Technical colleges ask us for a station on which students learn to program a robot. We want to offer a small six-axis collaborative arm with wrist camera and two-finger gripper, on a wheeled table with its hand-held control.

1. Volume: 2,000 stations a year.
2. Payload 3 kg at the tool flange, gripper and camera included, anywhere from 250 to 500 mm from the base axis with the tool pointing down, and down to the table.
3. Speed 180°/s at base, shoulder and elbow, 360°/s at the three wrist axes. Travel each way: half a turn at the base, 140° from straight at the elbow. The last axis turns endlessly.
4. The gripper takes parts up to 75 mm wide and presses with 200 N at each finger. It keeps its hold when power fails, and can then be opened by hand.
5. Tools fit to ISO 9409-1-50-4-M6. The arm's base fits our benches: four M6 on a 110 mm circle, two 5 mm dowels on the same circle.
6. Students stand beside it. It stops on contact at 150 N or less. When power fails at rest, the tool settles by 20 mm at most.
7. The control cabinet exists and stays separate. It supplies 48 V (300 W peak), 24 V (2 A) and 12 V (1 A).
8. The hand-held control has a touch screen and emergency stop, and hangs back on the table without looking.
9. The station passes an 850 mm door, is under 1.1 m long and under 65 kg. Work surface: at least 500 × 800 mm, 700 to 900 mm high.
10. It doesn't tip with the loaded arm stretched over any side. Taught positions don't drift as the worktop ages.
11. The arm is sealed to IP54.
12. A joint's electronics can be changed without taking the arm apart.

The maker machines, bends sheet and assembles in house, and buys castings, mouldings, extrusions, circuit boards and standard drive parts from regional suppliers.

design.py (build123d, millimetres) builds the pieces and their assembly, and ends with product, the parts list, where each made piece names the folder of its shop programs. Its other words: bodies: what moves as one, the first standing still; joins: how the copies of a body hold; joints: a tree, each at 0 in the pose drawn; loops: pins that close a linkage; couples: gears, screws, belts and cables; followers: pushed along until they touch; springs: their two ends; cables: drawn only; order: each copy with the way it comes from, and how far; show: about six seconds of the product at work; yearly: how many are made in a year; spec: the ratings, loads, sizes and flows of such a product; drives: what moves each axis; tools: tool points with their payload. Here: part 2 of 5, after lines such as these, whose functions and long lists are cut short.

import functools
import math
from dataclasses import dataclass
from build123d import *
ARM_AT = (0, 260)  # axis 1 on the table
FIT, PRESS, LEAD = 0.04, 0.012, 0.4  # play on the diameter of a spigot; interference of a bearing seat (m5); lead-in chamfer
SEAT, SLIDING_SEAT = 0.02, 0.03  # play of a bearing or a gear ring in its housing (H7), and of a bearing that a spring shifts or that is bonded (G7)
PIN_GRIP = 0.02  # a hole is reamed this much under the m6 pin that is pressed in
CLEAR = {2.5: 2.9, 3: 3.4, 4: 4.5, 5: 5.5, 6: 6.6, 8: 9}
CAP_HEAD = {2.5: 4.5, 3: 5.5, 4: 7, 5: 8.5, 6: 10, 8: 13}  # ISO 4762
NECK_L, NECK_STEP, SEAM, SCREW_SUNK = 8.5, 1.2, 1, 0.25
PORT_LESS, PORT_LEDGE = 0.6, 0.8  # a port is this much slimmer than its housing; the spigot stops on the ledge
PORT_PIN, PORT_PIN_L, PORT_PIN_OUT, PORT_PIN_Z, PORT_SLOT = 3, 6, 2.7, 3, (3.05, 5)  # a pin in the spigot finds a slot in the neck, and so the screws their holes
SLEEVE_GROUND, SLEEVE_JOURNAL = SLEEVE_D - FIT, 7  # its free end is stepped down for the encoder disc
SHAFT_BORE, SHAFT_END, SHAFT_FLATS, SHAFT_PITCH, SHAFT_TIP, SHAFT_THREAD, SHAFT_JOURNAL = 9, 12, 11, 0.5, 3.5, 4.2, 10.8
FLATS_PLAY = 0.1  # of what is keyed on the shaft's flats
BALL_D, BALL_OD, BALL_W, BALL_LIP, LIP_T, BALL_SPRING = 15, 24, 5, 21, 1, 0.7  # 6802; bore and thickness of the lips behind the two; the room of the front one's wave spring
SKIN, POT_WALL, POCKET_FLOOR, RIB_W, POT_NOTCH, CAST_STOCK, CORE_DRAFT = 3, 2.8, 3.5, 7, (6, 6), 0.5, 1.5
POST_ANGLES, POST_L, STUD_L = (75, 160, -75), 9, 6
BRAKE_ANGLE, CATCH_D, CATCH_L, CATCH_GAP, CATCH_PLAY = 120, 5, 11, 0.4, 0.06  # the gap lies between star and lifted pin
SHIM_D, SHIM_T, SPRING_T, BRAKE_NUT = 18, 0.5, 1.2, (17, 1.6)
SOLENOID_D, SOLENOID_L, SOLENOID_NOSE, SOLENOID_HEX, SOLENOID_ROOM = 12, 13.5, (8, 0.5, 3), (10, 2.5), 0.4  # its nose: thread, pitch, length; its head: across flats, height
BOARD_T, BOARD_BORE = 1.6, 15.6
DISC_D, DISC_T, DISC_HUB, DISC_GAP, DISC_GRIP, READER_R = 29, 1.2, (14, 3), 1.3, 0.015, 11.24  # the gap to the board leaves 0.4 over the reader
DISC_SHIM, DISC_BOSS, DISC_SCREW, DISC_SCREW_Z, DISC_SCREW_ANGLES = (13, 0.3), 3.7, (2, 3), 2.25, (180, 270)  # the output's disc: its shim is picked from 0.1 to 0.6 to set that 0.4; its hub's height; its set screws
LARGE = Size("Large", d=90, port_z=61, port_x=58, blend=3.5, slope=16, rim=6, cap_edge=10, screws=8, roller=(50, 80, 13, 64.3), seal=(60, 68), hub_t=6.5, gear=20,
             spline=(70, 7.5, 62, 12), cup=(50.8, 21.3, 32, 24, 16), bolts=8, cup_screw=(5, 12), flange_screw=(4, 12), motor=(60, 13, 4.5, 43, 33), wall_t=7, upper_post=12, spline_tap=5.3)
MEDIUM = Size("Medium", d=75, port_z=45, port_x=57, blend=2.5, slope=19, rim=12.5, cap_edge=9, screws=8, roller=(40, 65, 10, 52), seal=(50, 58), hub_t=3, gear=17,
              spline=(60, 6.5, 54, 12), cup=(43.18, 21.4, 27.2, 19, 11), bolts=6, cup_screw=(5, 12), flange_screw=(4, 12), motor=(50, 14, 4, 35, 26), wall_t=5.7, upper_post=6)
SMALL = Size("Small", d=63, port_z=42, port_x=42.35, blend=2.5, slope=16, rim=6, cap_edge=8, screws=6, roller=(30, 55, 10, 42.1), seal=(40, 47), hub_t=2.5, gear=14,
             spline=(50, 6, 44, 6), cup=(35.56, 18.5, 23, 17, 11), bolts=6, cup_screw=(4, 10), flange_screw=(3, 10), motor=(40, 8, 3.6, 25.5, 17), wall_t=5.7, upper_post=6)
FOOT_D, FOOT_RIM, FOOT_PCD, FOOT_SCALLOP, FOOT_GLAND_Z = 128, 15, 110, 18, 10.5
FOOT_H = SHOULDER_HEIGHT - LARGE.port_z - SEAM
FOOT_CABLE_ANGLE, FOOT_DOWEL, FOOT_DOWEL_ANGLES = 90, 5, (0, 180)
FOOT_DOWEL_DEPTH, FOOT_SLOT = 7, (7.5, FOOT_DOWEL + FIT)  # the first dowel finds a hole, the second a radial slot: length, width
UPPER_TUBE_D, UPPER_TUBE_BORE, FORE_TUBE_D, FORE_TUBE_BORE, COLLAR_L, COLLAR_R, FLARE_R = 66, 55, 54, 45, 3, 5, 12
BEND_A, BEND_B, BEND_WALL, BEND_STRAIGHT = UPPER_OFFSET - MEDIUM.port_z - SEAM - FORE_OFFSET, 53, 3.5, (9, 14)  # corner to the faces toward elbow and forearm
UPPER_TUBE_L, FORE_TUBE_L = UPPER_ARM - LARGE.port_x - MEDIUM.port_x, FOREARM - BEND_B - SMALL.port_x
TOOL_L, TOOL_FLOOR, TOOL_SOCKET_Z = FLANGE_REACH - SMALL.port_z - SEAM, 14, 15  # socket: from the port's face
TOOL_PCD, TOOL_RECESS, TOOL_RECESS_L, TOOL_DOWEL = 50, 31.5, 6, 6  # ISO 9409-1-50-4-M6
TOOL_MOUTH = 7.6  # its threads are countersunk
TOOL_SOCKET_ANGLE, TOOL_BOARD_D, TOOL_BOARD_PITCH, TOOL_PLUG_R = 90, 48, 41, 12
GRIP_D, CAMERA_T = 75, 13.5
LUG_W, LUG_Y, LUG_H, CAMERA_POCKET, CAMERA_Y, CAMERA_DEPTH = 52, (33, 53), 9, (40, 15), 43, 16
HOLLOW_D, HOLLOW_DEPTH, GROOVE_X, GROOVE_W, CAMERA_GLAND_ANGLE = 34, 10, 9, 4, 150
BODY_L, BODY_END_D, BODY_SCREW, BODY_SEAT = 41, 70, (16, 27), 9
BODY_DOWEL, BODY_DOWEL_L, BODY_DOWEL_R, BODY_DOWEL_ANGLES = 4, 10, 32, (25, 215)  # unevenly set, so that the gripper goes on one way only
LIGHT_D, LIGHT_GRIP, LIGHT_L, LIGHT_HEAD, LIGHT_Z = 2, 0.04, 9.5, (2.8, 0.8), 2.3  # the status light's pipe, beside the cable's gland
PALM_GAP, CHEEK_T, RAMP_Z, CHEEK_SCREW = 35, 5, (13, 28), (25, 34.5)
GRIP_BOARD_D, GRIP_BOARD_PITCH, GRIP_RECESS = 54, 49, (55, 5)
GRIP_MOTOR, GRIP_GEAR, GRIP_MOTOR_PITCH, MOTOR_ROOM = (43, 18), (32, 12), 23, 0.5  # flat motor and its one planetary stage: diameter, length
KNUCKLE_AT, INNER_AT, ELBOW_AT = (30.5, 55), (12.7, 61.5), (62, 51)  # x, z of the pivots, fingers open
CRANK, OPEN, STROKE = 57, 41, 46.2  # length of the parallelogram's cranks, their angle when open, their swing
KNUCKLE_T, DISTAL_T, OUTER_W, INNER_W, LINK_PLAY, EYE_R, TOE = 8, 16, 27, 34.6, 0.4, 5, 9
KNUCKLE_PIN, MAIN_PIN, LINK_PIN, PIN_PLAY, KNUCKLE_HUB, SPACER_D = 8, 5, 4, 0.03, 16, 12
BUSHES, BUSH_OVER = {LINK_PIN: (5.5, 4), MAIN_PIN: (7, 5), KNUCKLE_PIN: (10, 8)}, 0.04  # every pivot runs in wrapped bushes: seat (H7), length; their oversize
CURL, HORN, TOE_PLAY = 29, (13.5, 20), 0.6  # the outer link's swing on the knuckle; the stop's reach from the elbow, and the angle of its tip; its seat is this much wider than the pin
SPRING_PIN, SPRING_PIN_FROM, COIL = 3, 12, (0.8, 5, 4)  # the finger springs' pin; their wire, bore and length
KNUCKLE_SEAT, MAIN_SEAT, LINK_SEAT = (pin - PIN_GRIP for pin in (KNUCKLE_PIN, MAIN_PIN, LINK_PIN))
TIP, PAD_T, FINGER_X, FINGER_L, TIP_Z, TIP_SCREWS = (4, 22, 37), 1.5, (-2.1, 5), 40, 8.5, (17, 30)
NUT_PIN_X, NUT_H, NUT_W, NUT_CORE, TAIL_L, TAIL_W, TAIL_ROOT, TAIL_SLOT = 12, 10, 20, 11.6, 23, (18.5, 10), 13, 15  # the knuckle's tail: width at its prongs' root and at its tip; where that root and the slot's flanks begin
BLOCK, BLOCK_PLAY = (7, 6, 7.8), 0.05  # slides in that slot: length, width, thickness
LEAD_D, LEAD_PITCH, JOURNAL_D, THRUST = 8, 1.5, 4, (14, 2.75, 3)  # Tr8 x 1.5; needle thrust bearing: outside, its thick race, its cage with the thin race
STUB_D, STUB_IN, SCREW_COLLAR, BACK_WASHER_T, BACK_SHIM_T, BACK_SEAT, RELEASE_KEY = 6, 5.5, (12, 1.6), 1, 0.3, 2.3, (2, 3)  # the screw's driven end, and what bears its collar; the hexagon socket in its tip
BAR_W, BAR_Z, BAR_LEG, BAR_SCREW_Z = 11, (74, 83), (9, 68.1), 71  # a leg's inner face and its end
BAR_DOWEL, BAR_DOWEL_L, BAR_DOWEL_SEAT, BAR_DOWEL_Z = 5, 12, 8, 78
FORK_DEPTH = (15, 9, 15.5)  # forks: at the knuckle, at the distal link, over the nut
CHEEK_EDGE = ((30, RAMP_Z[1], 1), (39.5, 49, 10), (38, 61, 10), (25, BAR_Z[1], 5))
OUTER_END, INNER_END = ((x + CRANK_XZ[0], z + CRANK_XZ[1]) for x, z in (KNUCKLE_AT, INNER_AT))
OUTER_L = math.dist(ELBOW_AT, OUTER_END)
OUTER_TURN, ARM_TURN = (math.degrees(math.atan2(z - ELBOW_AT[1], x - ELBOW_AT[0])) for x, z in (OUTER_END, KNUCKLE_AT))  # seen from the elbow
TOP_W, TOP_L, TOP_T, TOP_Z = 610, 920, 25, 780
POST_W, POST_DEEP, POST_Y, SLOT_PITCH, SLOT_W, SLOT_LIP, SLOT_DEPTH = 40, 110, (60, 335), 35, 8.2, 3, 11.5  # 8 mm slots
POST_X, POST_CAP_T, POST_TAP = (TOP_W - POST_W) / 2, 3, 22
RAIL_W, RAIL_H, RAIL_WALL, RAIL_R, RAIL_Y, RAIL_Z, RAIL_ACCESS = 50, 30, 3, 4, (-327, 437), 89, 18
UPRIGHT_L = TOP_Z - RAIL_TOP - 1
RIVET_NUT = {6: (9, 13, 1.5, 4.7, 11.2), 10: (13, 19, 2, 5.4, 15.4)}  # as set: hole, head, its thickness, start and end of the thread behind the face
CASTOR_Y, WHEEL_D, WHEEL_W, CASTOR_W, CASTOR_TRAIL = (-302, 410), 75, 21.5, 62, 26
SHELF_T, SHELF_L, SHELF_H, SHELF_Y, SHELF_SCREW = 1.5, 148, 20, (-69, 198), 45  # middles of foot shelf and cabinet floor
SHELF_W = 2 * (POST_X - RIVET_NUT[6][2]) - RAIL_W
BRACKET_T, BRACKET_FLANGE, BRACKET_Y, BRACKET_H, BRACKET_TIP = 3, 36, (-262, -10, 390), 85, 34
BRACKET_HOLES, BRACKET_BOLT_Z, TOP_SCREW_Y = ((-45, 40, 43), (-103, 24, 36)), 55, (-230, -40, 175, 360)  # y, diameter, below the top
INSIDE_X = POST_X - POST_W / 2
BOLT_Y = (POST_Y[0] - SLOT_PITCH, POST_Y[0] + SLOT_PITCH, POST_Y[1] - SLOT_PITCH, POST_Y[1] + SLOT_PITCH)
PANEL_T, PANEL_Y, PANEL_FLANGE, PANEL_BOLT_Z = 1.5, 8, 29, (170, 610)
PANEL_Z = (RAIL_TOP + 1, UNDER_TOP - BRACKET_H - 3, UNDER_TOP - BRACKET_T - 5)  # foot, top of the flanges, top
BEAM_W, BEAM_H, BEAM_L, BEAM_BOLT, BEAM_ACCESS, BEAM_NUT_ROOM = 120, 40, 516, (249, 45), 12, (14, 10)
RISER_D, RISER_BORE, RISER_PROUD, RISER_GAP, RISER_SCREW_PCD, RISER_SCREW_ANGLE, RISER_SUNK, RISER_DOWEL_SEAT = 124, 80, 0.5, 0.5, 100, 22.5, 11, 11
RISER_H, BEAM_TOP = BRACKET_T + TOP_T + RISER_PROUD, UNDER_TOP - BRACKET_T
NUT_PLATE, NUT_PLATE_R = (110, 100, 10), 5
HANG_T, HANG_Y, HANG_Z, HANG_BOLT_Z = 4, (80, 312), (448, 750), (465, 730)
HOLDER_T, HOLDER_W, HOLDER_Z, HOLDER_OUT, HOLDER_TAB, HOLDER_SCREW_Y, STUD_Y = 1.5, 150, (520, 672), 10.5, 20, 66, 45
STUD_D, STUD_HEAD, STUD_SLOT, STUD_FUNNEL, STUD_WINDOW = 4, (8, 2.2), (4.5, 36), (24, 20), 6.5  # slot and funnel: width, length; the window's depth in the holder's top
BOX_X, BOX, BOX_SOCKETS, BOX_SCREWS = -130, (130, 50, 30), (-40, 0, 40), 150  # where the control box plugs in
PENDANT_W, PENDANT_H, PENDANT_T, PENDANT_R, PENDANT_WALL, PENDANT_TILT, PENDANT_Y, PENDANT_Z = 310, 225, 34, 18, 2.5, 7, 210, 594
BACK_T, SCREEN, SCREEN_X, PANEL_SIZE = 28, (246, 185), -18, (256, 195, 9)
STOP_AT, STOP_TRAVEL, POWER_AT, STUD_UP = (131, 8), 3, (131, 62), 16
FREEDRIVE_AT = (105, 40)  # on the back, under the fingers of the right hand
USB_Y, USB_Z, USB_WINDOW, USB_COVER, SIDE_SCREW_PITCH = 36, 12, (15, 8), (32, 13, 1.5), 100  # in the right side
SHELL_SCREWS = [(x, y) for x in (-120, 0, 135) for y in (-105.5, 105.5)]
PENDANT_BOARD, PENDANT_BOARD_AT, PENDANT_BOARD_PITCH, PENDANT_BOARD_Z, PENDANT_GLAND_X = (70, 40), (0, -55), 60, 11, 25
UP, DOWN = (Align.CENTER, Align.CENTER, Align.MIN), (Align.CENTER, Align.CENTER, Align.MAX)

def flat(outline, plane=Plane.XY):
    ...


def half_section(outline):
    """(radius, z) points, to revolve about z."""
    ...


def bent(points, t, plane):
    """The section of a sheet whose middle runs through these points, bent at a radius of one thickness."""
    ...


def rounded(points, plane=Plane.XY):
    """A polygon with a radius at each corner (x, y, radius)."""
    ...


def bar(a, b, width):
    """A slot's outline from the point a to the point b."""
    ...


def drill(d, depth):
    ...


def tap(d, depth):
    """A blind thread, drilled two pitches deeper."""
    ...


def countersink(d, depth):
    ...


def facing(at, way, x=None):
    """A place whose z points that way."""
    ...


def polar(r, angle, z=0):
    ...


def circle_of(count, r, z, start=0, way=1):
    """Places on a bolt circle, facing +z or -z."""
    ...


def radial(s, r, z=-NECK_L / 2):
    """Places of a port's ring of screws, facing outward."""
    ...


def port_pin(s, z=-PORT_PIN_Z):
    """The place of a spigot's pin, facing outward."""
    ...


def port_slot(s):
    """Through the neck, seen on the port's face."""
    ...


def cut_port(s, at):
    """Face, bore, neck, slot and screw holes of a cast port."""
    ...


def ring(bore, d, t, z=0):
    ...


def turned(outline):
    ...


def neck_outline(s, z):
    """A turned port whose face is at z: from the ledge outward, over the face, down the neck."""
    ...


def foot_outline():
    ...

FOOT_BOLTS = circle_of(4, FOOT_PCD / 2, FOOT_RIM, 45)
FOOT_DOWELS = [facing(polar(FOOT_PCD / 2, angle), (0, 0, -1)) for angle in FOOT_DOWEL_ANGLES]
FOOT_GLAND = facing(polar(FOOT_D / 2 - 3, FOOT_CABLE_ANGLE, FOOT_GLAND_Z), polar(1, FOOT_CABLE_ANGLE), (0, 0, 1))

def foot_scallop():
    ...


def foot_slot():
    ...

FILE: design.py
def make_foot():
    with BuildPart() as foot:
        revolve(half_section(foot_outline()), Axis.Z)
        with BuildSketch(Plane.XY.offset(FOOT_RIM)):
            with PolarLocations(0, 4, 45):
                add(foot_scallop())
        extrude(amount=FOOT_H, mode=Mode.SUBTRACT)
        with Locations(*FOOT_BOLTS):
            drill(CLEAR[6], FOOT_RIM)
        with Locations(FOOT_DOWELS[0]):
            drill(FOOT_DOWEL, FOOT_DOWEL_DEPTH)
        extrude(foot_slot(), amount=FOOT_DOWEL_DEPTH, mode=Mode.SUBTRACT)
        extrude(Pos(0, 0, FOOT_H) * port_slot(LARGE), amount=-PORT_SLOT[1], mode=Mode.SUBTRACT)
        with Locations(*radial(LARGE, LARGE.neck_d / 2, FOOT_H - NECK_L / 2)):
            countersink(3, 5)
        with Locations(FOOT_GLAND):
            Cylinder(9, 5, align=UP, mode=Mode.SUBTRACT)
            drill(12, 11)
            drill(10.5, 28)
    return foot.part


def tube_waist(first, second, d, bore, length):
    """From collar to collar: (radius, z, radius of the blend) at each corner."""
    low, high = ([(s.port_d / 2, z + way * COLLAR_L, COLLAR_R), (d / 2, z + way * (COLLAR_L + (s.port_d - d) / 2 * 1.25), FLARE_R)] for s, z, way in ((first, 0, 1), (second, length, -1)))
    return low + high[::-1]


def tube_outline(first, second, d, bore, length):
    """A tube between two ports; it flares to a collar at each, and its spigots reach past z = 0 and length."""
    low, high = ([((s.spigot_d - FIT) / 2, z - way * (NECK_L - 0.2), LEAD), ((s.spigot_d - FIT) / 2, z), (s.port_d / 2, z)] for s, z, way in ((first, 0, 1), (second, length, -1)))
    mouth = first.spigot_d / 2 - 6
    inside = [(bore / 2, 14), (mouth, 0), (mouth, 0.2 - NECK_L)] if mouth > bore / 2 else [(bore / 2, 0.2 - NECK_L, LEAD)]
    return [*low, *(corner[:2] for corner in tube_waist(first, second, d, bore, length)), *high[::-1], (bore / 2, length + NECK_L - 0.2, LEAD), *inside]


UPPER_TUBE = (LARGE, MEDIUM, UPPER_TUBE_D, UPPER_TUBE_BORE, UPPER_TUBE_L)
FORE_TUBE = (SMALL, SMALL, FORE_TUBE_D, FORE_TUBE_BORE, FORE_TUBE_L)


def tube_holes(first, second, d, bore, length):
    return radial(first, first.spigot_d / 2) + radial(second, second.spigot_d / 2, length + NECK_L / 2)


def tube_pins(first, second, d, bore, length):
    return [port_pin(first), port_pin(second, length + PORT_PIN_Z)]


def tube(sizes):
    with BuildPart() as part:
        with BuildSketch(Plane.XZ) as section:
            add(flat(tube_outline(*sizes)))
            for r, z, radius in tube_waist(*sizes):
                fillet(section.vertices().sort_by_distance((r, z, 0))[0], radius)
        revolve(axis=Axis.Z)
        with Locations(*tube_holes(*sizes)):
            drill(3, 7)
        with Locations(*tube_pins(*sizes)):
            drill(PORT_PIN - PIN_GRIP, 7)
    return part.part


def make_upper_tube():
    return tube(UPPER_TUBE)


def make_forearm_tube():
    return tube(FORE_TUBE)


BEND_PORTS = [(MEDIUM, facing((0, 0, -BEND_A), (0, 0, -1), (1, 0, 0))), (SMALL, facing((BEND_B, 0, 0), (1, 0, 0), (0, 0, 1)))]


def bend_body(less, past):
    """The elbow bend from port to port, this much inside its skin, with straight ends that reach past the ports' faces."""
    a, b, sections = BEND_A - BEND_STRAIGHT[0], BEND_B - BEND_STRAIGHT[1], []
    for k in range(9):
        turn, ease = math.radians(90 * k / 8), (1 - math.cos(math.pi * k / 8)) / 2
        plane = Plane((b - b * math.cos(turn), 0, a * math.sin(turn) - a), x_dir=(0, 1, 0), z_dir=(math.sin(turn), 0, math.cos(turn)))
        with BuildSketch(plane) as section:
            Circle((MEDIUM.port_d + (SMALL.port_d - MEDIUM.port_d) * ease) / 2 - less)
        sections.append(section.sketch)
    with BuildPart() as body:
        loft(sections)
        for end, straight in zip(body.faces().filter_by(GeomType.PLANE).sort_by(Axis.Z), BEND_STRAIGHT):
            extrude(end, amount=straight + past)
    return body.part


def bend_cones():
    """Two straight cores that meet inside the bend."""
    cones = []
    for (s, at), depth in zip(BEND_PORTS, (BEND_A + SMALL.r, BEND_B + 10)):
        r = s.spigot_d / 2 - PORT_LEDGE + 0.25
        cones.append(at * turned([(0, 1), (r, 1), (r - depth * math.tan(math.radians(1)), -depth), (0, -depth)]))
    return cones


def bend_room():
    return bend_body(BEND_WALL, 3)


@functools.cache
def bend_casting():
    with BuildPart() as hollow:
        add(bend_cones())
        add(bend_room(), mode=Mode.INTERSECT)
    with BuildPart() as casting:
        add(bend_body(0, CAST_STOCK))
        add(hollow.part, mode=Mode.SUBTRACT)
    return casting.part


def make_elbow_bend():
    with BuildPart() as bend:
        add(bend_casting())
        for s, at in BEND_PORTS:
            cut_port(s, at)
    return bend.part


def tool_flange_outline():
    """The port's face is z = 0, the tool face z = -TOOL_L."""
    room, floor, face = SMALL.spigot_d / 2 - 2, TOOL_FLOOR - TOOL_L, -TOOL_L
    return [(0, floor), (room - 7.5, floor), (room - 7.5, floor + 2), (room, floor + 2), (room, -NECK_L), *neck_outline(SMALL, 0), (SMALL.r, -NECK_L), (SMALL.r, face, 0.8),
            (TOOL_RECESS / 2, face, LEAD), (TOOL_RECESS / 2, face + TOOL_RECESS_L), (0, face + TOOL_RECESS_L)]


TOOL_BOLTS = circle_of(4, TOOL_PCD / 2, -TOOL_L, 0, -1)
TOOL_PIN = facing(polar(TOOL_PCD / 2, 45, -TOOL_L), (0, 0, -1))
TOOL_SOCKET = facing(polar(SMALL.r - 1, TOOL_SOCKET_ANGLE, -TOOL_SOCKET_Z), polar(1, TOOL_SOCKET_ANGLE), (0, 0, 1))
TOOL_BOARD_Z = TOOL_FLOOR - TOOL_L + 2
TOOL_BOARD_HOLES = circle_of(2, TOOL_BOARD_PITCH / 2, TOOL_BOARD_Z, -45)


def make_tool_flange():
    with BuildPart() as flange:
        revolve(half_section(tool_flange_outline()), Axis.Z)
        extrude(port_slot(SMALL), amount=-PORT_SLOT[1], mode=Mode.SUBTRACT)
        with Locations(*radial(SMALL, SMALL.neck_d / 2)):
            countersink(3, 5)
        with Locations(*TOOL_BOLTS):
            tap(6, 9)
            Cone(0, TOOL_MOUTH / 2, TOOL_MOUTH / 2, align=DOWN, mode=Mode.SUBTRACT)
        with Locations(TOOL_PIN):
            drill(TOOL_DOWEL, 7)
        with Locations(*TOOL_BOARD_HOLES):
            tap(2.5, 5.5)
        with Locations(TOOL_SOCKET):
            Cylinder(5.5, 2, align=UP, mode=Mode.SUBTRACT)
            drill(8, 7)
    return flange.part


def round_board(d, holes):
    with BuildPart() as board:
        with BuildSketch():
            Circle(d / 2)
            with Locations(*((p.position.X, p.position.Y) for p in holes)):
                Circle(1.35, mode=Mode.SUBTRACT)
        extrude(amount=BOARD_T)
    return board.part


def make_tool_board():
    return round_board(TOOL_BOARD_D, TOOL_BOARD_HOLES)


# ================================================================ camera and gripper
CAMERA_BOLTS = circle_of(4, TOOL_PCD / 2, 0)
CAMERA_PIN = facing(polar(TOOL_PCD / 2, -45, -CAMERA_T), (0, 0, -1))
CAMERA_GLAND = facing(polar(GRIP_D / 2 - 0.6, CAMERA_GLAND_ANGLE, -CAMERA_T / 2), polar(1, CAMERA_GLAND_ANGLE), (0, 0, 1))
BODY_SCREWS = [(x * BODY_SCREW[0], y * BODY_SCREW[1]) for x in (1, -1) for y in (1, -1)]
BODY_DOWELS = [Pos(polar(BODY_DOWEL_R, angle)) for angle in BODY_DOWEL_ANGLES]
CAMERA_SPIGOT, CAMERA_SEAT = 4, 6.5


def camera_outline():
    with BuildSketch() as outline:
        Circle(GRIP_D / 2)
        add(rounded([(-LUG_W / 2, 0, 0), (LUG_W / 2, 0, 0), (LUG_W / 2, LUG_Y[1], 6), (-LUG_W / 2, LUG_Y[1], 6)]))
        fillet([v for v in outline.vertices() if abs(abs(v.X) - LUG_W / 2) < 0.01 and v.Y < LUG_Y[0]], 8)
    return outline.sketch


def camera_pocket():
    with BuildSketch() as pocket:
        with Locations((0, CAMERA_Y)):
            RectangleRounded(*CAMERA_POCKET, 3.5)
    return pocket.sketch


def camera_groove():
    return bar((GROOVE_X, 10), (GROOVE_X, CAMERA_Y - 5), GROOVE_W)


def make_camera_housing():
    """Between tool flange (ISO 9409-1-50-4-M6) and gripper; the camera sits in its lug."""
    with BuildPart() as part:
        extrude(camera_outline(), amount=-CAMERA_T - LUG_H)
        with Locations((0, LUG_Y[0], -CAMERA_T)):
            Box(2 * GRIP_D, 2 * GRIP_D, LUG_H, align=(Align.CENTER, Align.MAX, Align.MAX), mode=Mode.SUBTRACT)
        with Locations((0, 0, -CAMERA_T)):
            Cylinder((TOOL_RECESS - FIT) / 2, CAMERA_SPIGOT, align=DOWN)
        drill(HOLLOW_D, HOLLOW_DEPTH)
        extrude(camera_pocket(), amount=-CAMERA_DEPTH, mode=Mode.SUBTRACT)
        extrude(camera_groove(), amount=-5, mode=Mode.SUBTRACT)
        with Locations(*CAMERA_BOLTS):
            drill(11, CAMERA_SEAT)
            drill(CLEAR[6], CAMERA_T)
        with Locations(*BODY_SCREWS):
            tap(5, 8.5)
        with Locations(*BODY_DOWELS):
            drill(BODY_DOWEL - PIN_GRIP, 7)
        with Locations(CAMERA_PIN):
            drill(TOOL_DOWEL - PIN_GRIP, 7)
        with Locations(CAMERA_GLAND):
            Cylinder(6, 2, align=UP, mode=Mode.SUBTRACT)
            drill(8, 8)
            drill(6, 23)
    return part.part


MOTOR_BACK = GRIP_RECESS[1] + 1.5
MOTOR_FACE = MOTOR_BACK + GRIP_MOTOR[1] + GRIP_GEAR[1]
GRIP_BOARD_HOLES = circle_of(2, GRIP_BOARD_PITCH / 2, GRIP_RECESS[1], 0, -1)
BODY_DOWEL_HOLES = [p * Rot(180, 0, 0) for p in BODY_DOWELS]
MOTOR_HOLES = circle_of(2, GRIP_MOTOR_PITCH / 2, BODY_L)
STATUS_LIGHT = facing(polar(GRIP_D / 2, CAMERA_GLAND_ANGLE, LIGHT_Z), polar(1, CAMERA_GLAND_ANGLE), (0, 0, 1))
CHEEK_HOLES = [facing((x * CHEEK_SCREW[0], y * PALM_GAP / 2, CHEEK_SCREW[1]), (0, y, 0)) for y in (1, -1) for x in (1, -1)]


def gripper_body_outline():
    """Inside, from the fingers' end: the seat of the screw's collar, the gearhead's seat, the motor's room and the board's."""
    seat, hole, gear, motor, step = SCREW_COLLAR[0] / 2 + 0.2, STUB_D / 2 + 0.5, (GRIP_GEAR[0] + FIT) / 2, GRIP_MOTOR[0] / 2 + MOTOR_ROOM, MOTOR_FACE - GRIP_GEAR[1] + MOTOR_ROOM
    return [(GRIP_RECESS[0] / 2, 0, LEAD), (GRIP_D / 2, 0, 0.5), (GRIP_D / 2, RAMP_Z[0]), (BODY_END_D / 2, BODY_L, 0.5), (seat, BODY_L, 0.3), (seat, BODY_L - BACK_SEAT), (hole, BODY_L - BACK_SEAT),
            (hole, MOTOR_FACE), (gear, MOTOR_FACE), (gear, step, LEAD), (motor, step), (motor, GRIP_RECESS[1], 0.2), (GRIP_RECESS[0] / 2, GRIP_RECESS[1])]


def make_gripper_body():
    foot = PALM_GAP / 2 + CHEEK_T
    with BuildPart() as part:
        revolve(half_section(gripper_body_outline()), Axis.Z)
        for side in (1, -1):
            ramp = [(foot + 20, RAMP_Z[1] - 20), (foot, RAMP_Z[1]), (PALM_GAP / 2, RAMP_Z[1]), (PALM_GAP / 2, BODY_L + 1), (foot + 20, BODY_L + 1)]
            extrude(flat([(side * y, z) for y, z in ramp], Plane.YZ), amount=GRIP_D, both=True, mode=Mode.SUBTRACT)
        with Locations(*((x, y, BODY_L) for x, y in BODY_SCREWS)):
            drill(9, BODY_L - BODY_SEAT)
            drill(CLEAR[5], BODY_L)
        with Locations(*MOTOR_HOLES):
            countersink(3, BODY_L - MOTOR_FACE)
        with Locations(*GRIP_BOARD_HOLES):
            tap(2.5, 5.5)
        with Locations(*BODY_DOWEL_HOLES):
            drill(BODY_DOWEL + SEAT, 6)
        with Locations(*CHEEK_HOLES):
            tap(4, 8.3)
        with Locations(STATUS_LIGHT):
            drill(LIGHT_D, LIGHT_L + 1)
    return part.part


def make_gripper_board():
    with BuildPart() as board:
        add(round_board(GRIP_BOARD_D, GRIP_BOARD_HOLES))
        Hole(3)
    return board.part


def both_sides(*points):
    return [(side * x, y) for x, y in points for side in (1, -1)]


def cheek_outline():
    return rounded([*CHEEK_EDGE, *((-x, y, r) for x, y, r in CHEEK_EDGE[::-1])])


CHEEK_PINS = ((both_sides(KNUCKLE_AT), KNUCKLE_SEAT), (both_sides(INNER_AT), MAIN_SEAT), ([(0, BAR_DOWEL_Z)], BAR_DOWEL + SEAT))


def make_cheek():
    with BuildPart() as cheek:
        extrude(cheek_outline(), amount=-CHEEK_T)
        for points, d in CHEEK_PINS:
            with Locations(*points):
                drill(d, CHEEK_T)
        with Locations(*both_sides(CHEEK_SCREW)):
            countersink(4, CHEEK_T)
        with Locations((0, BAR_SCREW_Z)):
            countersink(3, CHEEK_T)
    return cheek.part


# The palm bar's frame: x from cheek to cheek, y toward the fingertips.
BAR_HOLES, BAR_DOWELS = ([facing((side * PALM_GAP / 2, y, 0), (side, 0, 0)) for side in (1, -1)] for y in (BAR_SCREW_Z, BAR_DOWEL_Z))
BAR_JOURNAL = facing((0, BAR_Z[1], 0), (0, 1, 0))


def bar_outline():
    (inner, end), (under, top) = BAR_LEG, BAR_Z
    half = [(inner, under, 1.6), (inner, end, 0), (PALM_GAP / 2, end, 0), (PALM_GAP / 2, top, 0)]
    return rounded(half + [(-x, y, r) for x, y, r in half[::-1]])


def make_palm_bar():
    """Bears the lead screw's end. The grip's thrust comes from its needle bearing and leaves by a dowel in each cheek; the screws only tie the cheeks together. Its legs stop the nut when the fingers are open."""
    with BuildPart() as part:
        extrude(bar_outline(), amount=BAR_W / 2, both=True)
        with Locations(BAR_JOURNAL):
            drill(JOURNAL_D + 0.1, BAR_Z[1] - BAR_Z[0])
        with Locations(*BAR_HOLES):
            tap(3, 6)
        with Locations(*BAR_DOWELS):
            drill(BAR_DOWEL - PIN_GRIP, BAR_DOWEL_SEAT)
    return part.part


def nut_outline():
    x, core, y, slot, rib = NUT_PIN_X + 4.3, NUT_CORE / 2, NUT_W / 2, KNUCKLE_T / 2 + 0.2, PALM_GAP / 2 - 0.1
    quarter = [(core, slot, 2.1), (x, slot, 0.5), (x, y, 0.5), (core, y, 2.1), (core, rib, 1)]
    half = quarter + [(-a, b, r) for a, b, r in quarter[::-1]]
    return rounded(half + [(-a, -b, r) for a, b, r in half])


NUT_PINS = [facing((x * NUT_PIN_X, NUT_W / 2, 0), (0, 1, 0)) for x in (1, -1)]


def make_drive_nut():
    """Runs between the cheeks; a slide block on each of its two pins swings a knuckle."""
    with BuildPart() as nut:
        extrude(nut_outline(), amount=NUT_H / 2, both=True)
        Hole(LEAD_D / 2)
        with Locations(*NUT_PINS):
            drill(LINK_SEAT, NUT_W)
    return nut.part


def block_outline():
    return flat([(x * BLOCK[0] / 2, y * BLOCK[1] / 2, 0.3) for x, y in ((1, 1), (-1, 1), (-1, -1), (1, -1))])


def make_slide_block():
    """Turns on the nut's pin, and bears flat on the knuckle's slot; greased with the lead screw."""
    with BuildPart() as block:
        extrude(block_outline(), amount=BLOCK[2] / 2, both=True)
        Hole((LINK_PIN + PIN_PLAY) / 2)
    return block.part


def on_tail(length, aside=0):
    return tuple(Vector(KNUCKLE_AT) + polar(length, 180 - STROKE / 2) + polar(aside, 90 - STROKE / 2))[:2]


def from_elbow(length, angle):
    return tuple(Vector(ELBOW_AT) + polar(length, angle))[:2]


TOE_AT, SPRING_PIN_AT = from_elbow(TOE, OUTER_TURN), from_elbow(SPRING_PIN_FROM, ARM_TURN)
KNUCKLE_HOLES = ((KNUCKLE_AT, BUSHES[KNUCKLE_PIN][0]), (ELBOW_AT, BUSHES[LINK_PIN][0]), (SPRING_PIN_AT, SPRING_PIN - PIN_GRIP))


def knuckle_outline():
    with BuildSketch() as outline:
        add(bar(KNUCKLE_AT, ELBOW_AT, 2 * EYE_R))
        add(flat([ELBOW_AT, from_elbow(SPRING_PIN_FROM + 6, ARM_TURN), from_elbow(HORN[0], OUTER_TURN + HORN[1]), from_elbow(HORN[0], OUTER_TURN + 2)]))
        with Locations(KNUCKLE_AT):
            Circle(KNUCKLE_HUB / 2)
        edge = [(0, KNUCKLE_HUB / 2), (TAIL_ROOT, TAIL_W[0] / 2), (TAIL_L, TAIL_W[1] / 2)]
        add(flat([on_tail(*p) for p in edge] + [on_tail(length, -aside) for length, aside in edge[::-1]]))
        offset(amount=3)
        offset(amount=-3)
        add(bar(on_tail(TAIL_SLOT), on_tail(TAIL_L + 5), BLOCK[1] + BLOCK_PLAY), mode=Mode.SUBTRACT)
        seat, outward = Vector(TOE_AT) + polar(TOE_PLAY / 2 - 0.03, OUTER_TURN - 90), polar(EYE_R, OUTER_TURN - 90 - CURL / 2)  # with room for the anodising
        add(bar(tuple(seat)[:2], tuple(seat + outward)[:2], LINK_PIN + TOE_PLAY), mode=Mode.SUBTRACT)
    return outline.sketch


def make_knuckle():
    """Springs hold the outer link's toe pin in the seat of its horn, and a pinch on the pads' outer half presses it there, so the pads stay parallel.
    Work that stops the inner link lifts the pin out of its seat, and the finger curls round it."""
    with BuildPart() as knuckle:
        extrude(knuckle_outline(), amount=KNUCKLE_T / 2, both=True)
        for at, d in KNUCKLE_HOLES:
            with Locations(at):
                Hole(d / 2)
    return knuckle.part


# length, width, holes (x, diameter), forks (gap, depth from the pivot) at the first and the second end
OUTER_LINK = (OUTER_L, OUTER_W, [(0, LINK_SEAT), (TOE, LINK_SEAT), (OUTER_L, LINK_SEAT)], [(KNUCKLE_T + 2 * COIL[2] + LINK_PLAY, FORK_DEPTH[0]), (DISTAL_T + LINK_PLAY, FORK_DEPTH[1])])
INNER_LINK = (CRANK, INNER_W, [(0, BUSHES[MAIN_PIN][0]), (CRANK, LINK_SEAT)], [(NUT_W + LINK_PLAY, FORK_DEPTH[2]), (DISTAL_T + LINK_PLAY, FORK_DEPTH[1])])


def fork_slots(length, forks):
    """Seen along y, as (x, z)."""
    (gap0, depth0), (gap1, depth1) = forks
    return [[(-12, -gap0 / 2, 0), (depth0, -gap0 / 2, 2.1), (depth0, gap0 / 2, 2.1), (-12, gap0 / 2, 0)],
            [(length + 12, -gap1 / 2, 0), (length + 12, gap1 / 2, 0), (length - depth1 - 1, gap1 / 2, 2.1), (length - depth1 - 1, -gap1 / 2, 2.1)]]


def forked_link(length, width, holes, forks):
    with BuildPart() as link:
        extrude(bar((0, 0), (length, 0), 2 * EYE_R), amount=width / 2, both=True)
        for x, d in holes:
            with Locations((x, 0)):
                Hole(d / 2)
        for slot in fork_slots(length, forks):
            extrude(rounded(slot, Plane.XZ), amount=2 * EYE_R, both=True, mode=Mode.SUBTRACT)
    return link.part


def make_outer_link():
    return forked_link(*OUTER_LINK)


def make_inner_link():
    return forked_link(*INNER_LINK)


DISTAL_EYE = (OUTER_END[0] - INNER_END[0], OUTER_END[1] - INNER_END[1])
TIP_HOLES = [facing((FINGER_X[1], y, 0), (1, 0, 0)) for y in TIP_SCREWS]


def distal_outline():
    with BuildSketch() as outline:
        add(bar((0, 0), DISTAL_EYE, 2 * EYE_R))
        add(rounded([(FINGER_X[0], 0, 0), (FINGER_X[1], 0, 0), (FINGER_X[1], FINGER_L - 5, 3), (FINGER_X[0] + 3, FINGER_L, 1), (FINGER_X[0], FINGER_L, 0)]))
        fillet([v for v in outline.vertices() if 1 < v.Y < EYE_R and min(abs(v.X - x) for x in FINGER_X) < 0.01], 3.2)
    return outline.sketch


def make_distal_link():
    with BuildPart() as link:
        extrude(distal_outline(), amount=DISTAL_T / 2, both=True)
        with Locations((0, 0), DISTAL_EYE):
            Hole(BUSHES[LINK_PIN][0] / 2)
        with Locations(*TIP_HOLES):
            countersink(3, FINGER_X[1] - FINGER_X[0])
    return link.part


def tip_outline():
    with BuildSketch() as outline:
        with Locations((0, TIP_Z + TIP[2] / 2)):
            RectangleRounded(TIP[1], TIP[2], 3)
    return outline.sketch


def make_fingertip():
    with BuildPart() as tip:
        extrude(tip_outline(), amount=TIP[0])
        with Locations(*((0, y) for y in TIP_SCREWS)):
            Hole(1.5)
    return tip.part


def make_finger_pad():
    with BuildPart() as pad:
        extrude(tip_outline(), amount=PAD_T)
    return pad.part


# ================================================================ trolley
def upright_section():
    """Outline and hollows of the 40 x 110 profile, with eight slots of 8 mm."""
    slot = [(SLOT_W / 2, 0), (SLOT_W / 2, SLOT_LIP), (9.5, SLOT_LIP), (9.5, 7.5), (5.5, SLOT_DEPTH)]
    slot = [(-a, depth) for a, depth in slot] + slot[::-1]
    x, y, cells = POST_W / 2, POST_DEEP / 2, (-SLOT_PITCH, 0, SLOT_PITCH)
    half = [(x - 1.5, -y), (x, 1.5 - y), *((x - depth, cell + a) for cell in cells for a, depth in slot), (x, y - 1.5), (x - 1.5, y), *((-a, y - depth) for a, depth in slot)]
    web = [(17.5, 5.5), (11.5, 5.5), (6, 11), (-6, 11), (-11.5, 5.5), (-17.5, 5.5)]
    hollows = [[(a, mid + b) for a, b in web + [(-a, -b) for a, b in web]] for mid in (-SLOT_PITCH / 2, SLOT_PITCH / 2)]
    hollows += [[(i * a, j * (y - b)) for a, b in ((12, 2.5), (17.5, 2.5), (17.5, 8), (12, 8))] for i in (1, -1) for j in (1, -1)]
    return half + [(-a, -b) for a, b in half], hollows


UPRIGHT_TAPS = [facing((0, y, 0), (0, 0, -1)) for y in (-SLOT_PITCH, SLOT_PITCH)]


def make_upright():
    outline, hollows = upright_section()
    with BuildPart() as upright:
        with BuildSketch():
            add(flat(outline))
            for hollow in hollows:
                add(flat(hollow), mode=Mode.SUBTRACT)
        extrude(amount=UPRIGHT_L)
        with Locations(*UPRIGHT_TAPS):
            tap(8, POST_TAP)
    return upright.part


def rail_holes(inward):
    """(place, diameter) of each hole through one wall."""
    return ([(facing((0, y, RAIL_H), (0, 0, 1)), CLEAR[8]) for y in BOLT_Y] + [(facing((0, y, 0), (0, 0, -1)), RAIL_ACCESS) for y in BOLT_Y]
            + [(facing((0, y, 0), (0, 0, -1)), RIVET_NUT[10][0]) for y in CASTOR_Y]
            + [(facing((inward * RAIL_W / 2, y + k * SHELF_SCREW, RAIL_H / 2), (inward, 0, 0)), RIVET_NUT[6][0]) for y in SHELF_Y for k in (-1, 1)])


def rail(inward):
    with BuildPart() as part:
        with BuildSketch(Plane.XZ.offset(-RAIL_Y[1])):
            with Locations((0, RAIL_H / 2)):
                RectangleRounded(RAIL_W, RAIL_H, RAIL_R)
                RectangleRounded(RAIL_W - 2 * RAIL_WALL, RAIL_H - 2 * RAIL_WALL, RAIL_R - RAIL_WALL, mode=Mode.SUBTRACT)
        extrude(amount=RAIL_Y[1] - RAIL_Y[0])
        for place, d in rail_holes(inward):
            with Locations(place):
                drill(d, RAIL_WALL + 0.5)
    return part.part


def make_left_rail():
    return rail(1)


def make_right_rail():
    return rail(-1)


SHELF_DROP, SHELF_RELIEF = SHELF_H + RAIL_H - 4, 4
SHELF_HOLES = [facing((x * (SHELF_W / 2 - SHELF_T), y * SHELF_SCREW, -SHELF_H - RAIL_H / 2), (-x, 0, 0)) for x in (1, -1) for y in (1, -1)]


def shelf_line(across, drop):
    side, top = (across - SHELF_T) / 2, -SHELF_T / 2
    return [(-side, -drop), (-side, top), (side, top), (side, -drop)]


def shelf(holes):
    """A shallow tray, upside down, with its top on z = 0."""
    t = SHELF_T
    with BuildPart() as part:
        for plane, across, along, drop in ((Plane.YZ, SHELF_L, SHELF_W, SHELF_H), (Plane.XZ, SHELF_W, SHELF_L, SHELF_DROP)):
            extrude(bent(shelf_line(across, drop), t, plane), amount=along / 2 - SHELF_RELIEF, both=True)
        with Locations(*(p * Pos(0, 0, 1) for p in SHELF_HOLES)):
            drill(CLEAR[6], 3)
        for x in holes:
            with Locations((x, 0)):
                drill(3.2, t)
    return part.part


FLOOR_HOLES = (BOX_X - BOX_SCREWS / 2, BOX_X + BOX_SCREWS / 2)


def make_foot_shelf():
    return shelf(())


def make_cabinet_floor():
    return shelf(FLOOR_HOLES)

PANEL_TOP_W = 2 * (INSIDE_X - BRACKET_T - 2)


def panel_line():
    x, y = INSIDE_X - PANEL_T / 2, PANEL_T / 2
    return [(-x, PANEL_FLANGE), (-x, y), (x, y), (x, PANEL_FLANGE)]


def make_front_panel():
    """Its face is y = 0; the flanges point to the rear."""
    t = PANEL_T
    with BuildPart() as panel:
        extrude(bent(panel_line(), t, Plane.XY.offset(PANEL_Z[0])), amount=PANEL_Z[1] - PANEL_Z[0], dir=(0, 0, 1))
        with Locations((0, t / 2, PANEL_Z[1])):
            Box(PANEL_TOP_W, t, PANEL_Z[2] - PANEL_Z[1], align=UP)
        with Locations(*(facing((0, BOLT_Y[0] - PANEL_Y, z), (1, 0, 0)) for z in PANEL_BOLT_Z)):
            Hole(CLEAR[6] / 2, TOP_W)
    return panel.part


TOP_SCREW_X = 22
BRACKET_WEB_HOLES = [*BRACKET_HOLES, *((y, CLEAR[6], BRACKET_BOLT_Z) for y in BOLT_Y)]
BRACKET_FLANGE_HOLES = [*((TOP_SCREW_X, y, CLEAR[4]) for y in TOP_SCREW_Y), *((INSIDE_X - BEAM_BOLT[0], ARM_AT[1] + side * BEAM_BOLT[1], CLEAR[6]) for side in (-1, 1))]


def bracket_line(inward):
    x, z = inward * BRACKET_T / 2, -BRACKET_T / 2
    return [(x, -BRACKET_H), (x, z), (inward * BRACKET_FLANGE, z)]


def bracket(inward):
    """Its web lies on the uprights at x = 0, its flange under the table top at z = 0."""
    t, (tip, root, end) = BRACKET_T, BRACKET_Y
    with BuildPart() as part:
        extrude(bent(bracket_line(inward), t, Plane.XZ.offset(-end)), amount=end - tip, dir=(0, -1, 0))
        with BuildSketch(Plane.YZ):
            add(flat([(tip, -BRACKET_TIP), (tip, -BRACKET_H), (root, -BRACKET_H)]))
            for y, d, below in BRACKET_WEB_HOLES:
                with Locations((y, -below)):
                    Circle(d / 2)
        extrude(amount=t, both=True, mode=Mode.SUBTRACT)
        for x, y, d in BRACKET_FLANGE_HOLES:
            with Locations((inward * x, y)):
                drill(d, t)
    return part.part


def make_left_bracket():
    return bracket(1)


def make_right_bracket():
    return bracket(-1)


def top_outline():
    x, y, notch = TOP_W / 2, TOP_L / 2, POST_DEEP / 2 + 0.6
    side = [(x, -y, 3), *(p for mid in POST_Y for p in ((x, mid - notch, 0), (INSIDE_X - 0.6, mid - notch, 3.2), (INSIDE_X - 0.6, mid + notch, 3.2), (x, mid + notch, 0))), (x, y, 3)]
    return rounded(side + [(-a, b, r) for a, b, r in side[::-1]])


TOP_PILOTS = [facing((x * (INSIDE_X - TOP_SCREW_X), y, -TOP_T), (0, 0, -1)) for x in (-1, 1) for y in TOP_SCREW_Y]
BEAM_BOLTS = [(x * BEAM_BOLT[0], y * BEAM_BOLT[1]) for x in (-1, 1) for y in (-1, 1)]
BEAM_NUT_ROOMS = [facing((x, ARM_AT[1] + y, -TOP_T), (0, 0, -1)) for x, y in BEAM_BOLTS]


def make_table_top():
    with BuildPart() as top:
        extrude(top_outline(), amount=-TOP_T)
        with Locations(ARM_AT):
            drill(RISER_D + 2 * RISER_GAP, TOP_T)
        with Locations(*BEAM_NUT_ROOMS):
            drill(*BEAM_NUT_ROOM)
        with Locations(*TOP_PILOTS):
            drill(3, 18)
    return top.part


def riser_screws(z):
    return circle_of(2, RISER_SCREW_PCD / 2, z, RISER_SCREW_ANGLE)


def base_holes(z):
    """Of the foot's bolts and the riser's screws."""
    return circle_of(4, FOOT_PCD / 2, z, 45) + riser_screws(z)


def beam_holes():
    """(place, diameter) of each hole through one wall."""
    return ([(place, CLEAR[6]) for place in base_holes(0) + [Pos(p) for p in BEAM_BOLTS]]
            + [(facing((*p, -BEAM_H), (0, 0, -1)), BEAM_ACCESS) for p in BEAM_BOLTS])


def make_cross_member():
    """Its top is z = 0. It is bolted up against the brackets' flanges, through holes in its underside."""
    with BuildPart() as part:
        with BuildSketch(Plane.YZ):
            with Locations((0, -BEAM_H / 2)):
                RectangleRounded(BEAM_W, BEAM_H, RAIL_R)
                RectangleRounded(BEAM_W - 2 * RAIL_WALL, BEAM_H - 2 * RAIL_WALL, RAIL_R - RAIL_WALL, mode=Mode.SUBTRACT)
        extrude(amount=BEAM_L / 2, both=True)
        for place, d in beam_holes():
            with Locations(place):
                drill(d, RAIL_WALL + 0.5)
    return part.part


def riser_outline():
    return [(RISER_BORE / 2, 0), (RISER_D / 2, 0, 0.5), (RISER_D / 2, RISER_H, 0.5), (RISER_BORE / 2, RISER_H)]


RISER_DOWELS = [Pos(polar(FOOT_PCD / 2, angle, RISER_H)) for angle in FOOT_DOWEL_ANGLES]


def make_riser():
    """Between cross member and foot. Two screws of its own keep it and its dowels in place when the arm is taken off."""
    with BuildPart() as part:
        revolve(half_section(riser_outline()), Axis.Z)
        with Locations(*base_holes(RISER_H)):
            drill(CLEAR[6], RISER_H)
        with Locations(*riser_screws(RISER_H)):
            drill(11, RISER_SUNK)
        with Locations(*RISER_DOWELS):
            drill(FOOT_DOWEL - PIN_GRIP, RISER_DOWEL_SEAT)
    return part.part


def make_nut_plate():
    """Inside the cross member; the foot's bolts and the riser's screws go into it."""
    with BuildPart() as plate:
        with BuildSketch():
            RectangleRounded(*NUT_PLATE[:2], NUT_PLATE_R)
            with Locations(*base_holes(0)):
                Circle(3, mode=Mode.SUBTRACT)
        extrude(amount=NUT_PLATE[2])
    return plate.part


# Pendant plate and holder: x along the trolley toward its front, y up from the floor, z out of the plate.
HANG_BOLTS = [(PENDANT_Y - y, z) for y in BOLT_Y[1:3] for z in HANG_BOLT_Z]
HOLDER_SCREWS = [(x * HOLDER_SCREW_Y, z) for x in (1, -1) for z in (HOLDER_Z[0] - HOLDER_TAB + 6, HOLDER_Z[1] + HOLDER_TAB - 6)]
TILT = math.tan(math.radians(PENDANT_TILT))
ON_HOLDER = Pos(0, PENDANT_Z, HOLDER_OUT + (HOLDER_Z[1] - PENDANT_Z) * TILT) * Rot(-PENDANT_TILT, 0, 0) * Pos(0, 0, HOLDER_T / 2)
STUDS = [(x * STUD_Y, STUD_UP) for x in (1, -1)]


def make_pendant_plate():
    with BuildPart() as plate:
        with BuildSketch():
            with Locations((PENDANT_Y - sum(HANG_Y) / 2, sum(HANG_Z) / 2)):
                RectangleRounded(HANG_Y[1] - HANG_Y[0], HANG_Z[1] - HANG_Z[0], 4)
            with Locations(*HANG_BOLTS):
                Circle(CLEAR[6] / 2, mode=Mode.SUBTRACT)
            with Locations(*HOLDER_SCREWS):
                Circle(2, mode=Mode.SUBTRACT)
        extrude(amount=-HANG_T)
    return plate.part


def holder_line():
    t, (low, high) = HOLDER_T, HOLDER_Z
    return [(low - HOLDER_TAB, t / 2), (low, t / 2), (low, HOLDER_OUT + (high - low) * TILT), (high, HOLDER_OUT), (high, t / 2), (high + HOLDER_TAB, t / 2)]


def stud_slot(length):
    """A stud rests at the origin; above the straight part the slot widens to a funnel, which runs on to this length."""
    (narrow, straight), (wide, funnel), rest = STUD_SLOT, STUD_FUNNEL, (STUD_SLOT[0] - STUD_D) / 2
    side = [(narrow / 2, rest), (narrow / 2, straight), (wide / 2, straight + funnel), (wide / 2, length)]
    with BuildSketch() as sketch:
        add(flat(side + [(-x, y) for x, y in side[::-1]]))
        with Locations((0, rest)):
            Circle(narrow / 2)
    return sketch.sketch


STUD_LIFT = HOLDER_Z[1] - PENDANT_Z - STUD_UP + 8


def make_pendant_holder():
    """The pendant slides down its face, and its two studs find the open slots unseen, 10 to either side; their heads pass the windows in its top."""
    with BuildPart() as holder:
        extrude(bent(holder_line(), HOLDER_T, Plane.YZ), amount=HOLDER_W / 2, both=True)
        for stud in STUDS:
            extrude(ON_HOLDER * Pos(*stud, 1) * stud_slot(STUD_LIFT), amount=-STUD_WINDOW - 1, mode=Mode.SUBTRACT)
        with Locations(*HOLDER_SCREWS):
            Hole(CLEAR[4] / 2, 2 * HOLDER_T)
    return holder.part


# ================================================================ pendant
TOWER_Z = 22
PENDANT_BOARD_HOLES = [(PENDANT_BOARD_AT[0] + k * PENDANT_BOARD_PITCH / 2, PENDANT_BOARD_AT[1]) for k in (-1, 1)]
PENDANT_GLAND = facing((PENDANT_GLAND_X, 0.9 - PENDANT_H / 2, 15), (0, -1, 0), (1, 0, 0))
SHELL_DRAFT, SIDE_POST_X, SIDE_POST_END = 2, PENDANT_W / 2 - PENDANT_WALL - 3.45, USB_Z - 4


def on_side(y):
    """A place on the back shell's right side; x runs up the pendant."""
    return facing((PENDANT_W / 2 - (BACK_T - USB_Z) * math.tan(math.radians(SHELL_DRAFT)), y, USB_Z), polar(1, -SHELL_DRAFT).rotate(Axis.X, 90), (0, 1, 0))


USB_PORT, SIDE_SCREWS = on_side(USB_Y), [on_side(USB_Y + k * SIDE_SCREW_PITCH / 2) for k in (-1, 1)]


def usb_window():
    """Through the side wall, as the mould's slide draws it."""
    with BuildPart() as window:
        with BuildSketch(Plane.YZ.offset(PENDANT_W / 2 + 1)):
            with Locations((USB_Y, USB_Z)):
                RectangleRounded(*USB_WINDOW, 0.5)
        extrude(amount=-PENDANT_WALL - 3)
    return window.part


def shell_body(less, depth, edge):
    """A half shell from the parting at BACK_T, over depth, this much inside its outer face."""
    with BuildPart() as body:
        with BuildSketch(Plane.XY.offset(BACK_T)):
            RectangleRounded(PENDANT_W - 2 * less, PENDANT_H - 2 * less, PENDANT_R - less)
        extrude(amount=abs(depth) - less, dir=(0, 0, math.copysign(1, depth)), taper=SHELL_DRAFT)
        fillet(body.faces().sort_by(Axis.Z)[0 if depth < 0 else -1].edges(), edge - less)
    return body.part


def pendant_moulding():
    with BuildPart() as room:
        add(shell_body(PENDANT_WALL, -BACK_T, 5))
        with Locations(*SHELL_SCREWS):
            Cone(6, 5.5, TOWER_Z, align=UP, mode=Mode.SUBTRACT)
        with Locations(*STUDS, *PENDANT_BOARD_HOLES):
            Cone(3.7, 3.5, PENDANT_BOARD_Z, align=UP, mode=Mode.SUBTRACT)
    with BuildPart() as back:
        add(shell_body(0, -BACK_T, 5))
        add(room.part, mode=Mode.SUBTRACT)
        with Locations(*SHELL_SCREWS):
            Cone(3.6, 3.2, TOWER_Z - PENDANT_WALL, align=UP, mode=Mode.SUBTRACT)
            Hole(1.6, TOWER_Z)
        with Locations(*STUDS):
            Hole(1.3, PENDANT_BOARD_Z)
        with Locations(*((x, y, PENDANT_BOARD_Z) for x, y in PENDANT_BOARD_HOLES)):
            drill(2.3, 8.5)
        with Locations(FREEDRIVE_AT):
            Hole(6.1, PENDANT_WALL + 1)
        add(usb_window(), mode=Mode.SUBTRACT)
    return back.part


def make_pendant_back():
    with BuildPart() as back:
        add(pendant_moulding())
        with Locations(PENDANT_GLAND * Pos(0, 0, 2)):
            drill(12.2, 7)
        with Locations(*SIDE_SCREWS):
            drill(3.2, PENDANT_WALL + 1)
    return back.part


def front_moulding():
    inside = PENDANT_T - PENDANT_WALL
    with BuildPart() as front:
        add(shell_body(0, PENDANT_T - BACK_T, 4))
        add(shell_body(PENDANT_WALL, PENDANT_T - BACK_T, 4), mode=Mode.SUBTRACT)
        with Locations(*((x, y, TOWER_Z) for x, y in SHELL_SCREWS)):
            Cone(2.8, 3, inside - TOWER_Z, align=UP)
            Cylinder(1.15, 8.5, align=UP, mode=Mode.SUBTRACT)
        with Locations(*((SIDE_POST_X, p.position.Y, SIDE_POST_END) for p in SIDE_SCREWS)):
            Cone(2.8, 3.2, inside - SIDE_POST_END, align=UP)
        with BuildSketch(Plane.XY.offset(inside)):
            with Locations((SCREEN_X, 0)):
                RectangleRounded(*SCREEN, 2)
        extrude(amount=PENDANT_WALL, taper=-20, mode=Mode.SUBTRACT)
        for at, d in ((STOP_AT, 16.2), (POWER_AT, 12.2)):
            with Locations((*at, PENDANT_T)):
                drill(d, PENDANT_WALL)
    return front.part


def make_pendant_front():
    """Two posts beside the stop button reach down the back shell's side, and are screwed to it."""
    with BuildPart() as front:
        add(front_moulding())
        with Locations(*SIDE_SCREWS):
            drill(2.3, 12)
    return front.part


def make_pendant_board():
    with BuildPart() as board:
        with BuildSketch():
            RectangleRounded(*PENDANT_BOARD, 3)
            with GridLocations(PENDANT_BOARD_PITCH, 0, 2, 1):
                Circle(1.6, mode=Mode.SUBTRACT)
        extrude(amount=BOARD_T)
    return board.part


# ================================================================ bought parts
BUTTON_HEAD = {3: (5.7, 1.65), 4: (7.6, 2.2), 6: (10.5, 3.3)}
KEY = {2.5: 2, 3: 2.5, 4: 3, 5: 4, 6: 5, 8: 6}


def screw(head, d, length, key, depth):
    """head: its (radius, z) outline from the top down to the shank."""
    with BuildPart() as part:
        revolve(half_section([(0, head[0][1]), *head, (d / 2, -length, 0.12 * d), (0, -length)]), Axis.Z)
        with BuildSketch(Plane.XY.offset(head[0][1])):
            RegularPolygon(key / 2, 6, major_radius=False)
        extrude(amount=-depth, mode=Mode.SUBTRACT)
    return part.part


def make_cap_screw(d, length):  # ISO 4762
    return screw([(CAP_HEAD[d] / 2, d, 0.1 * d), (CAP_HEAD[d] / 2, 0), (d / 2, 0)], d, length, KEY[d], 0.55 * d)


def make_button_screw(d, length):  # ISO 7380
    wide, high = BUTTON_HEAD[d]
    return screw([(0.22 * wide, high), (0.44 * wide, 0.45 * high), (wide / 2, 0.15 * high), (wide / 2, 0), (d / 2, 0)], d, length, 0.65 * d, 0.6 * high)


def make_sunk_screw(d, length):  # ISO 10642
    return screw([(1.12 * d, 0), (d / 2, -0.62 * d)], d, length, 0.65 * d, 0.35 * d)


def make_set_screw(d, length):  # ISO 4026
    return screw([(d / 2, 0)], d, length, 0.45 * d, 0.4 * length)


def make_tapping_screw(d, length):
    return turned([(0, 0.83 * d), (0.62 * d, 0.83 * d), (0.95 * d, 0.45 * d), (0.95 * d, 0), (d / 2, 0), (d / 2, 0.8 * d - length), (0.1 * d, -length), (0, -length)])


def make_dowel(d, length):  # ISO 8734
    return turned([(0, 0), (d / 2, 0, 0.1 * d), (d / 2, length, 0.1 * d), (0, length)])


def make_standoff(length):
    with BuildPart() as part:
        with BuildSketch():
            RegularPolygon(2.75, 6, major_radius=False)
        extrude(amount=length)
        Cylinder(1.5, STUD_L, align=DOWN)
        with Locations((0, 0, length)):
            drill(3, min(length - 1, STUD_L))
    return part.part


def make_roller_outer(s):
    _, d, wide, pitch = s.roller
    gap, mid, track = pitch / 2 + 0.25, wide / 2, 0.27 * wide
    return turned([(gap, 0), (d / 2, 0, 0.5), (d / 2, wide, 0.5), (gap, wide), (gap, mid + track), (gap + track, mid), (gap, mid - track)])


def make_roller_inner(s):
    bore, _, wide, pitch = s.roller
    p, mid, track = pitch / 2, wide / 2, 0.27 * wide
    return turned([(bore / 2, 0, 0.5), (p - 0.25, 0), (p - 0.25, mid - track), (p, mid - track), (p + track, mid), (p, mid + track), (p - 0.25, mid + track), (p - 0.25, wide), (bore / 2, wide, 0.5)])


def make_lip_seal(shaft, outside, t):
    """Its back is z = 0."""
    lip, d = shaft / 2, outside / 2
    return turned([(d, 0), (d, t), (d - 1.2, t), (d - 1.2, 1.2), (lip + 1.6, 1.2), (lip + 1, t - 0.8), (lip, t - 0.8), (lip, t - 1.4), (lip + 0.8, 0)])


def make_circular_spline(s):
    with BuildPart() as part:
        revolve(half_section([(0.501 * s.cup[0], s.z_spline), (s.spline[0] / 2, s.z_spline, 0.5), (s.spline[0] / 2, s.z_wall, 0.5), (0.501 * s.cup[0], s.z_wall)]), Axis.Z)
        with PolarLocations(s.spline[2] / 2, s.spline[3], 180 / s.spline[3]):
            Hole(1.75, s.top)
    return part.part


def boss_t(s):
    return round(0.084 * s.cup[0], 1)


def make_flexspline(s):
    r, t, low, boss, top = 0.4965 * s.cup[0], 0.012 * s.cup[0], s.z_cup, s.cup[2] / 2, s.z_wall - 0.5
    with BuildPart() as cup:
        revolve(half_section([(s.cup[4] / 2, low), (boss, low), (boss, low + t / 2), (r - 4 * t, low + t / 2), (r - t / 2, low + 4 * t), (r - t / 2, s.z_spline - t), (r, s.z_spline), (r, top),
                              (r - 1.5 * t, top), (r - 1.5 * t, low + 4.5 * t), (r - 4.5 * t, low + 1.5 * t), (boss, low + 1.5 * t), (boss, low + boss_t(s)), (s.cup[4] / 2, low + boss_t(s))]), Axis.Z)
        with PolarLocations(s.cup[3] / 2, s.bolts):
            Hole(CLEAR[s.cup_screw[0]] / 2, s.top)
    return cup.part


def keyed_bore(play):
    """Fits the motor shaft's flats."""
    with BuildSketch() as bore:
        Circle((SHAFT_END + play - FIT) / 2)
        Rectangle(SHAFT_FLATS + FLATS_PLAY, BALL_D, mode=Mode.INTERSECT)
    return bore.sketch


def make_wave_generator(s):
    r, balls, ball, top = 0.475 * s.cup[0], 0.41 * s.cup[0], 0.07 * s.cup[0], s.z_wall - 0.3
    with BuildPart() as plug:
        revolve(half_section([(0, s.z_spline), (r, s.z_spline, 0.5), (r, top - 0.3), (9, top - 0.3), (9, top), (0, top)]), Axis.Z)
        extrude(Pos(0, 0, s.z_spline) * keyed_bore(FIT), amount=s.spline[1], mode=Mode.SUBTRACT)
        add(ring(2 * balls - ball, 2 * balls + ball, 1.5, top - 1.5), mode=Mode.SUBTRACT)  # between the races of its thin bearing
    return plug.part


def make_friction_washer():
    with BuildPart() as washer:
        with BuildSketch():
            Circle(SHIM_D / 2)
            add(keyed_bore(0.1), mode=Mode.SUBTRACT)
        extrude(amount=SHIM_T)
    return washer.part


def make_motor_disc():
    """Its back is z = 0; the tracks face +z, round the hub."""
    bore, (hub_d, hub_l) = SHAFT_JOURNAL / 2, DISC_HUB
    return turned([(bore, 0), (DISC_D / 2, 0), (DISC_D / 2, DISC_T), (hub_d / 2, DISC_T), (hub_d / 2, hub_l), (bore, hub_l)])


def disc_screws(r):
    """Places of the set screws in the output's disc, facing outward."""
    return [facing(polar(r, angle, DISC_SCREW_Z), polar(1, angle), (0, 0, 1)) for angle in DISC_SCREW_ANGLES]


def make_output_disc():
    """Its tracks are z = 0, and face away from the hub. It slips on the sleeve, and comes off by hand once its set screws are undone."""
    bore, hub_r = SLEEVE_JOURNAL / 2, DISC_HUB[0] / 2
    with BuildPart() as disc:
        revolve(half_section([(bore, 0), (DISC_D / 2, 0), (DISC_D / 2, DISC_T), (hub_r, DISC_T), (hub_r, DISC_BOSS), (bore, DISC_BOSS)]), Axis.Z)
        with Locations(*disc_screws(hub_r)):
            drill(DISC_SCREW[0], hub_r - 2)
    return disc.part


def make_brake_spring(strip):
    bore, swing = SHAFT_END + 0.2, (SPRING_T - strip) / 2 + 0.1
    with BuildPart() as spring:
        for angle in (5, *range(15, 360, 15), 355):
            with BuildSketch(Plane(Rot(0, 0, angle) * Plane.XZ.location)):
                with Locations(((bore + SHIM_D) / 4, SPRING_T / 2 + swing * math.sin(math.radians(3 * angle)))):
                    Rectangle((SHIM_D - bore) / 2, strip)
        loft()
    return spring.part


def make_stator(s):
    """Lamination stack with its slot mouths."""
    with BuildPart() as stack:
        with BuildSketch(Plane.XY.offset(s.z_stack)):
            Circle(s.motor[0] / 2)
            Circle(s.motor[3] / 2, mode=Mode.SUBTRACT)
            with PolarLocations(s.motor[3] / 2, 12 if s is SMALL else 18):
                Rectangle(2.4, 1.2, mode=Mode.SUBTRACT)
        extrude(amount=s.motor[1])
    return stack.part


def make_end_winding(s):
    inner, outer, tall = s.motor[3] / 2 + 1.3, s.motor[0] / 2 - 1.6, s.motor[2]
    return turned([(inner, 0), (outer, 0), (outer, tall, 0.3 * tall), (inner, tall, 0.3 * tall)])


def make_rotor(s):
    return ring(s.motor[4], s.motor[3] - 1, s.motor[1] + 4, s.z_stack - 2)


CATCH_TOP = CATCH_L - SOLENOID_NOSE[2]
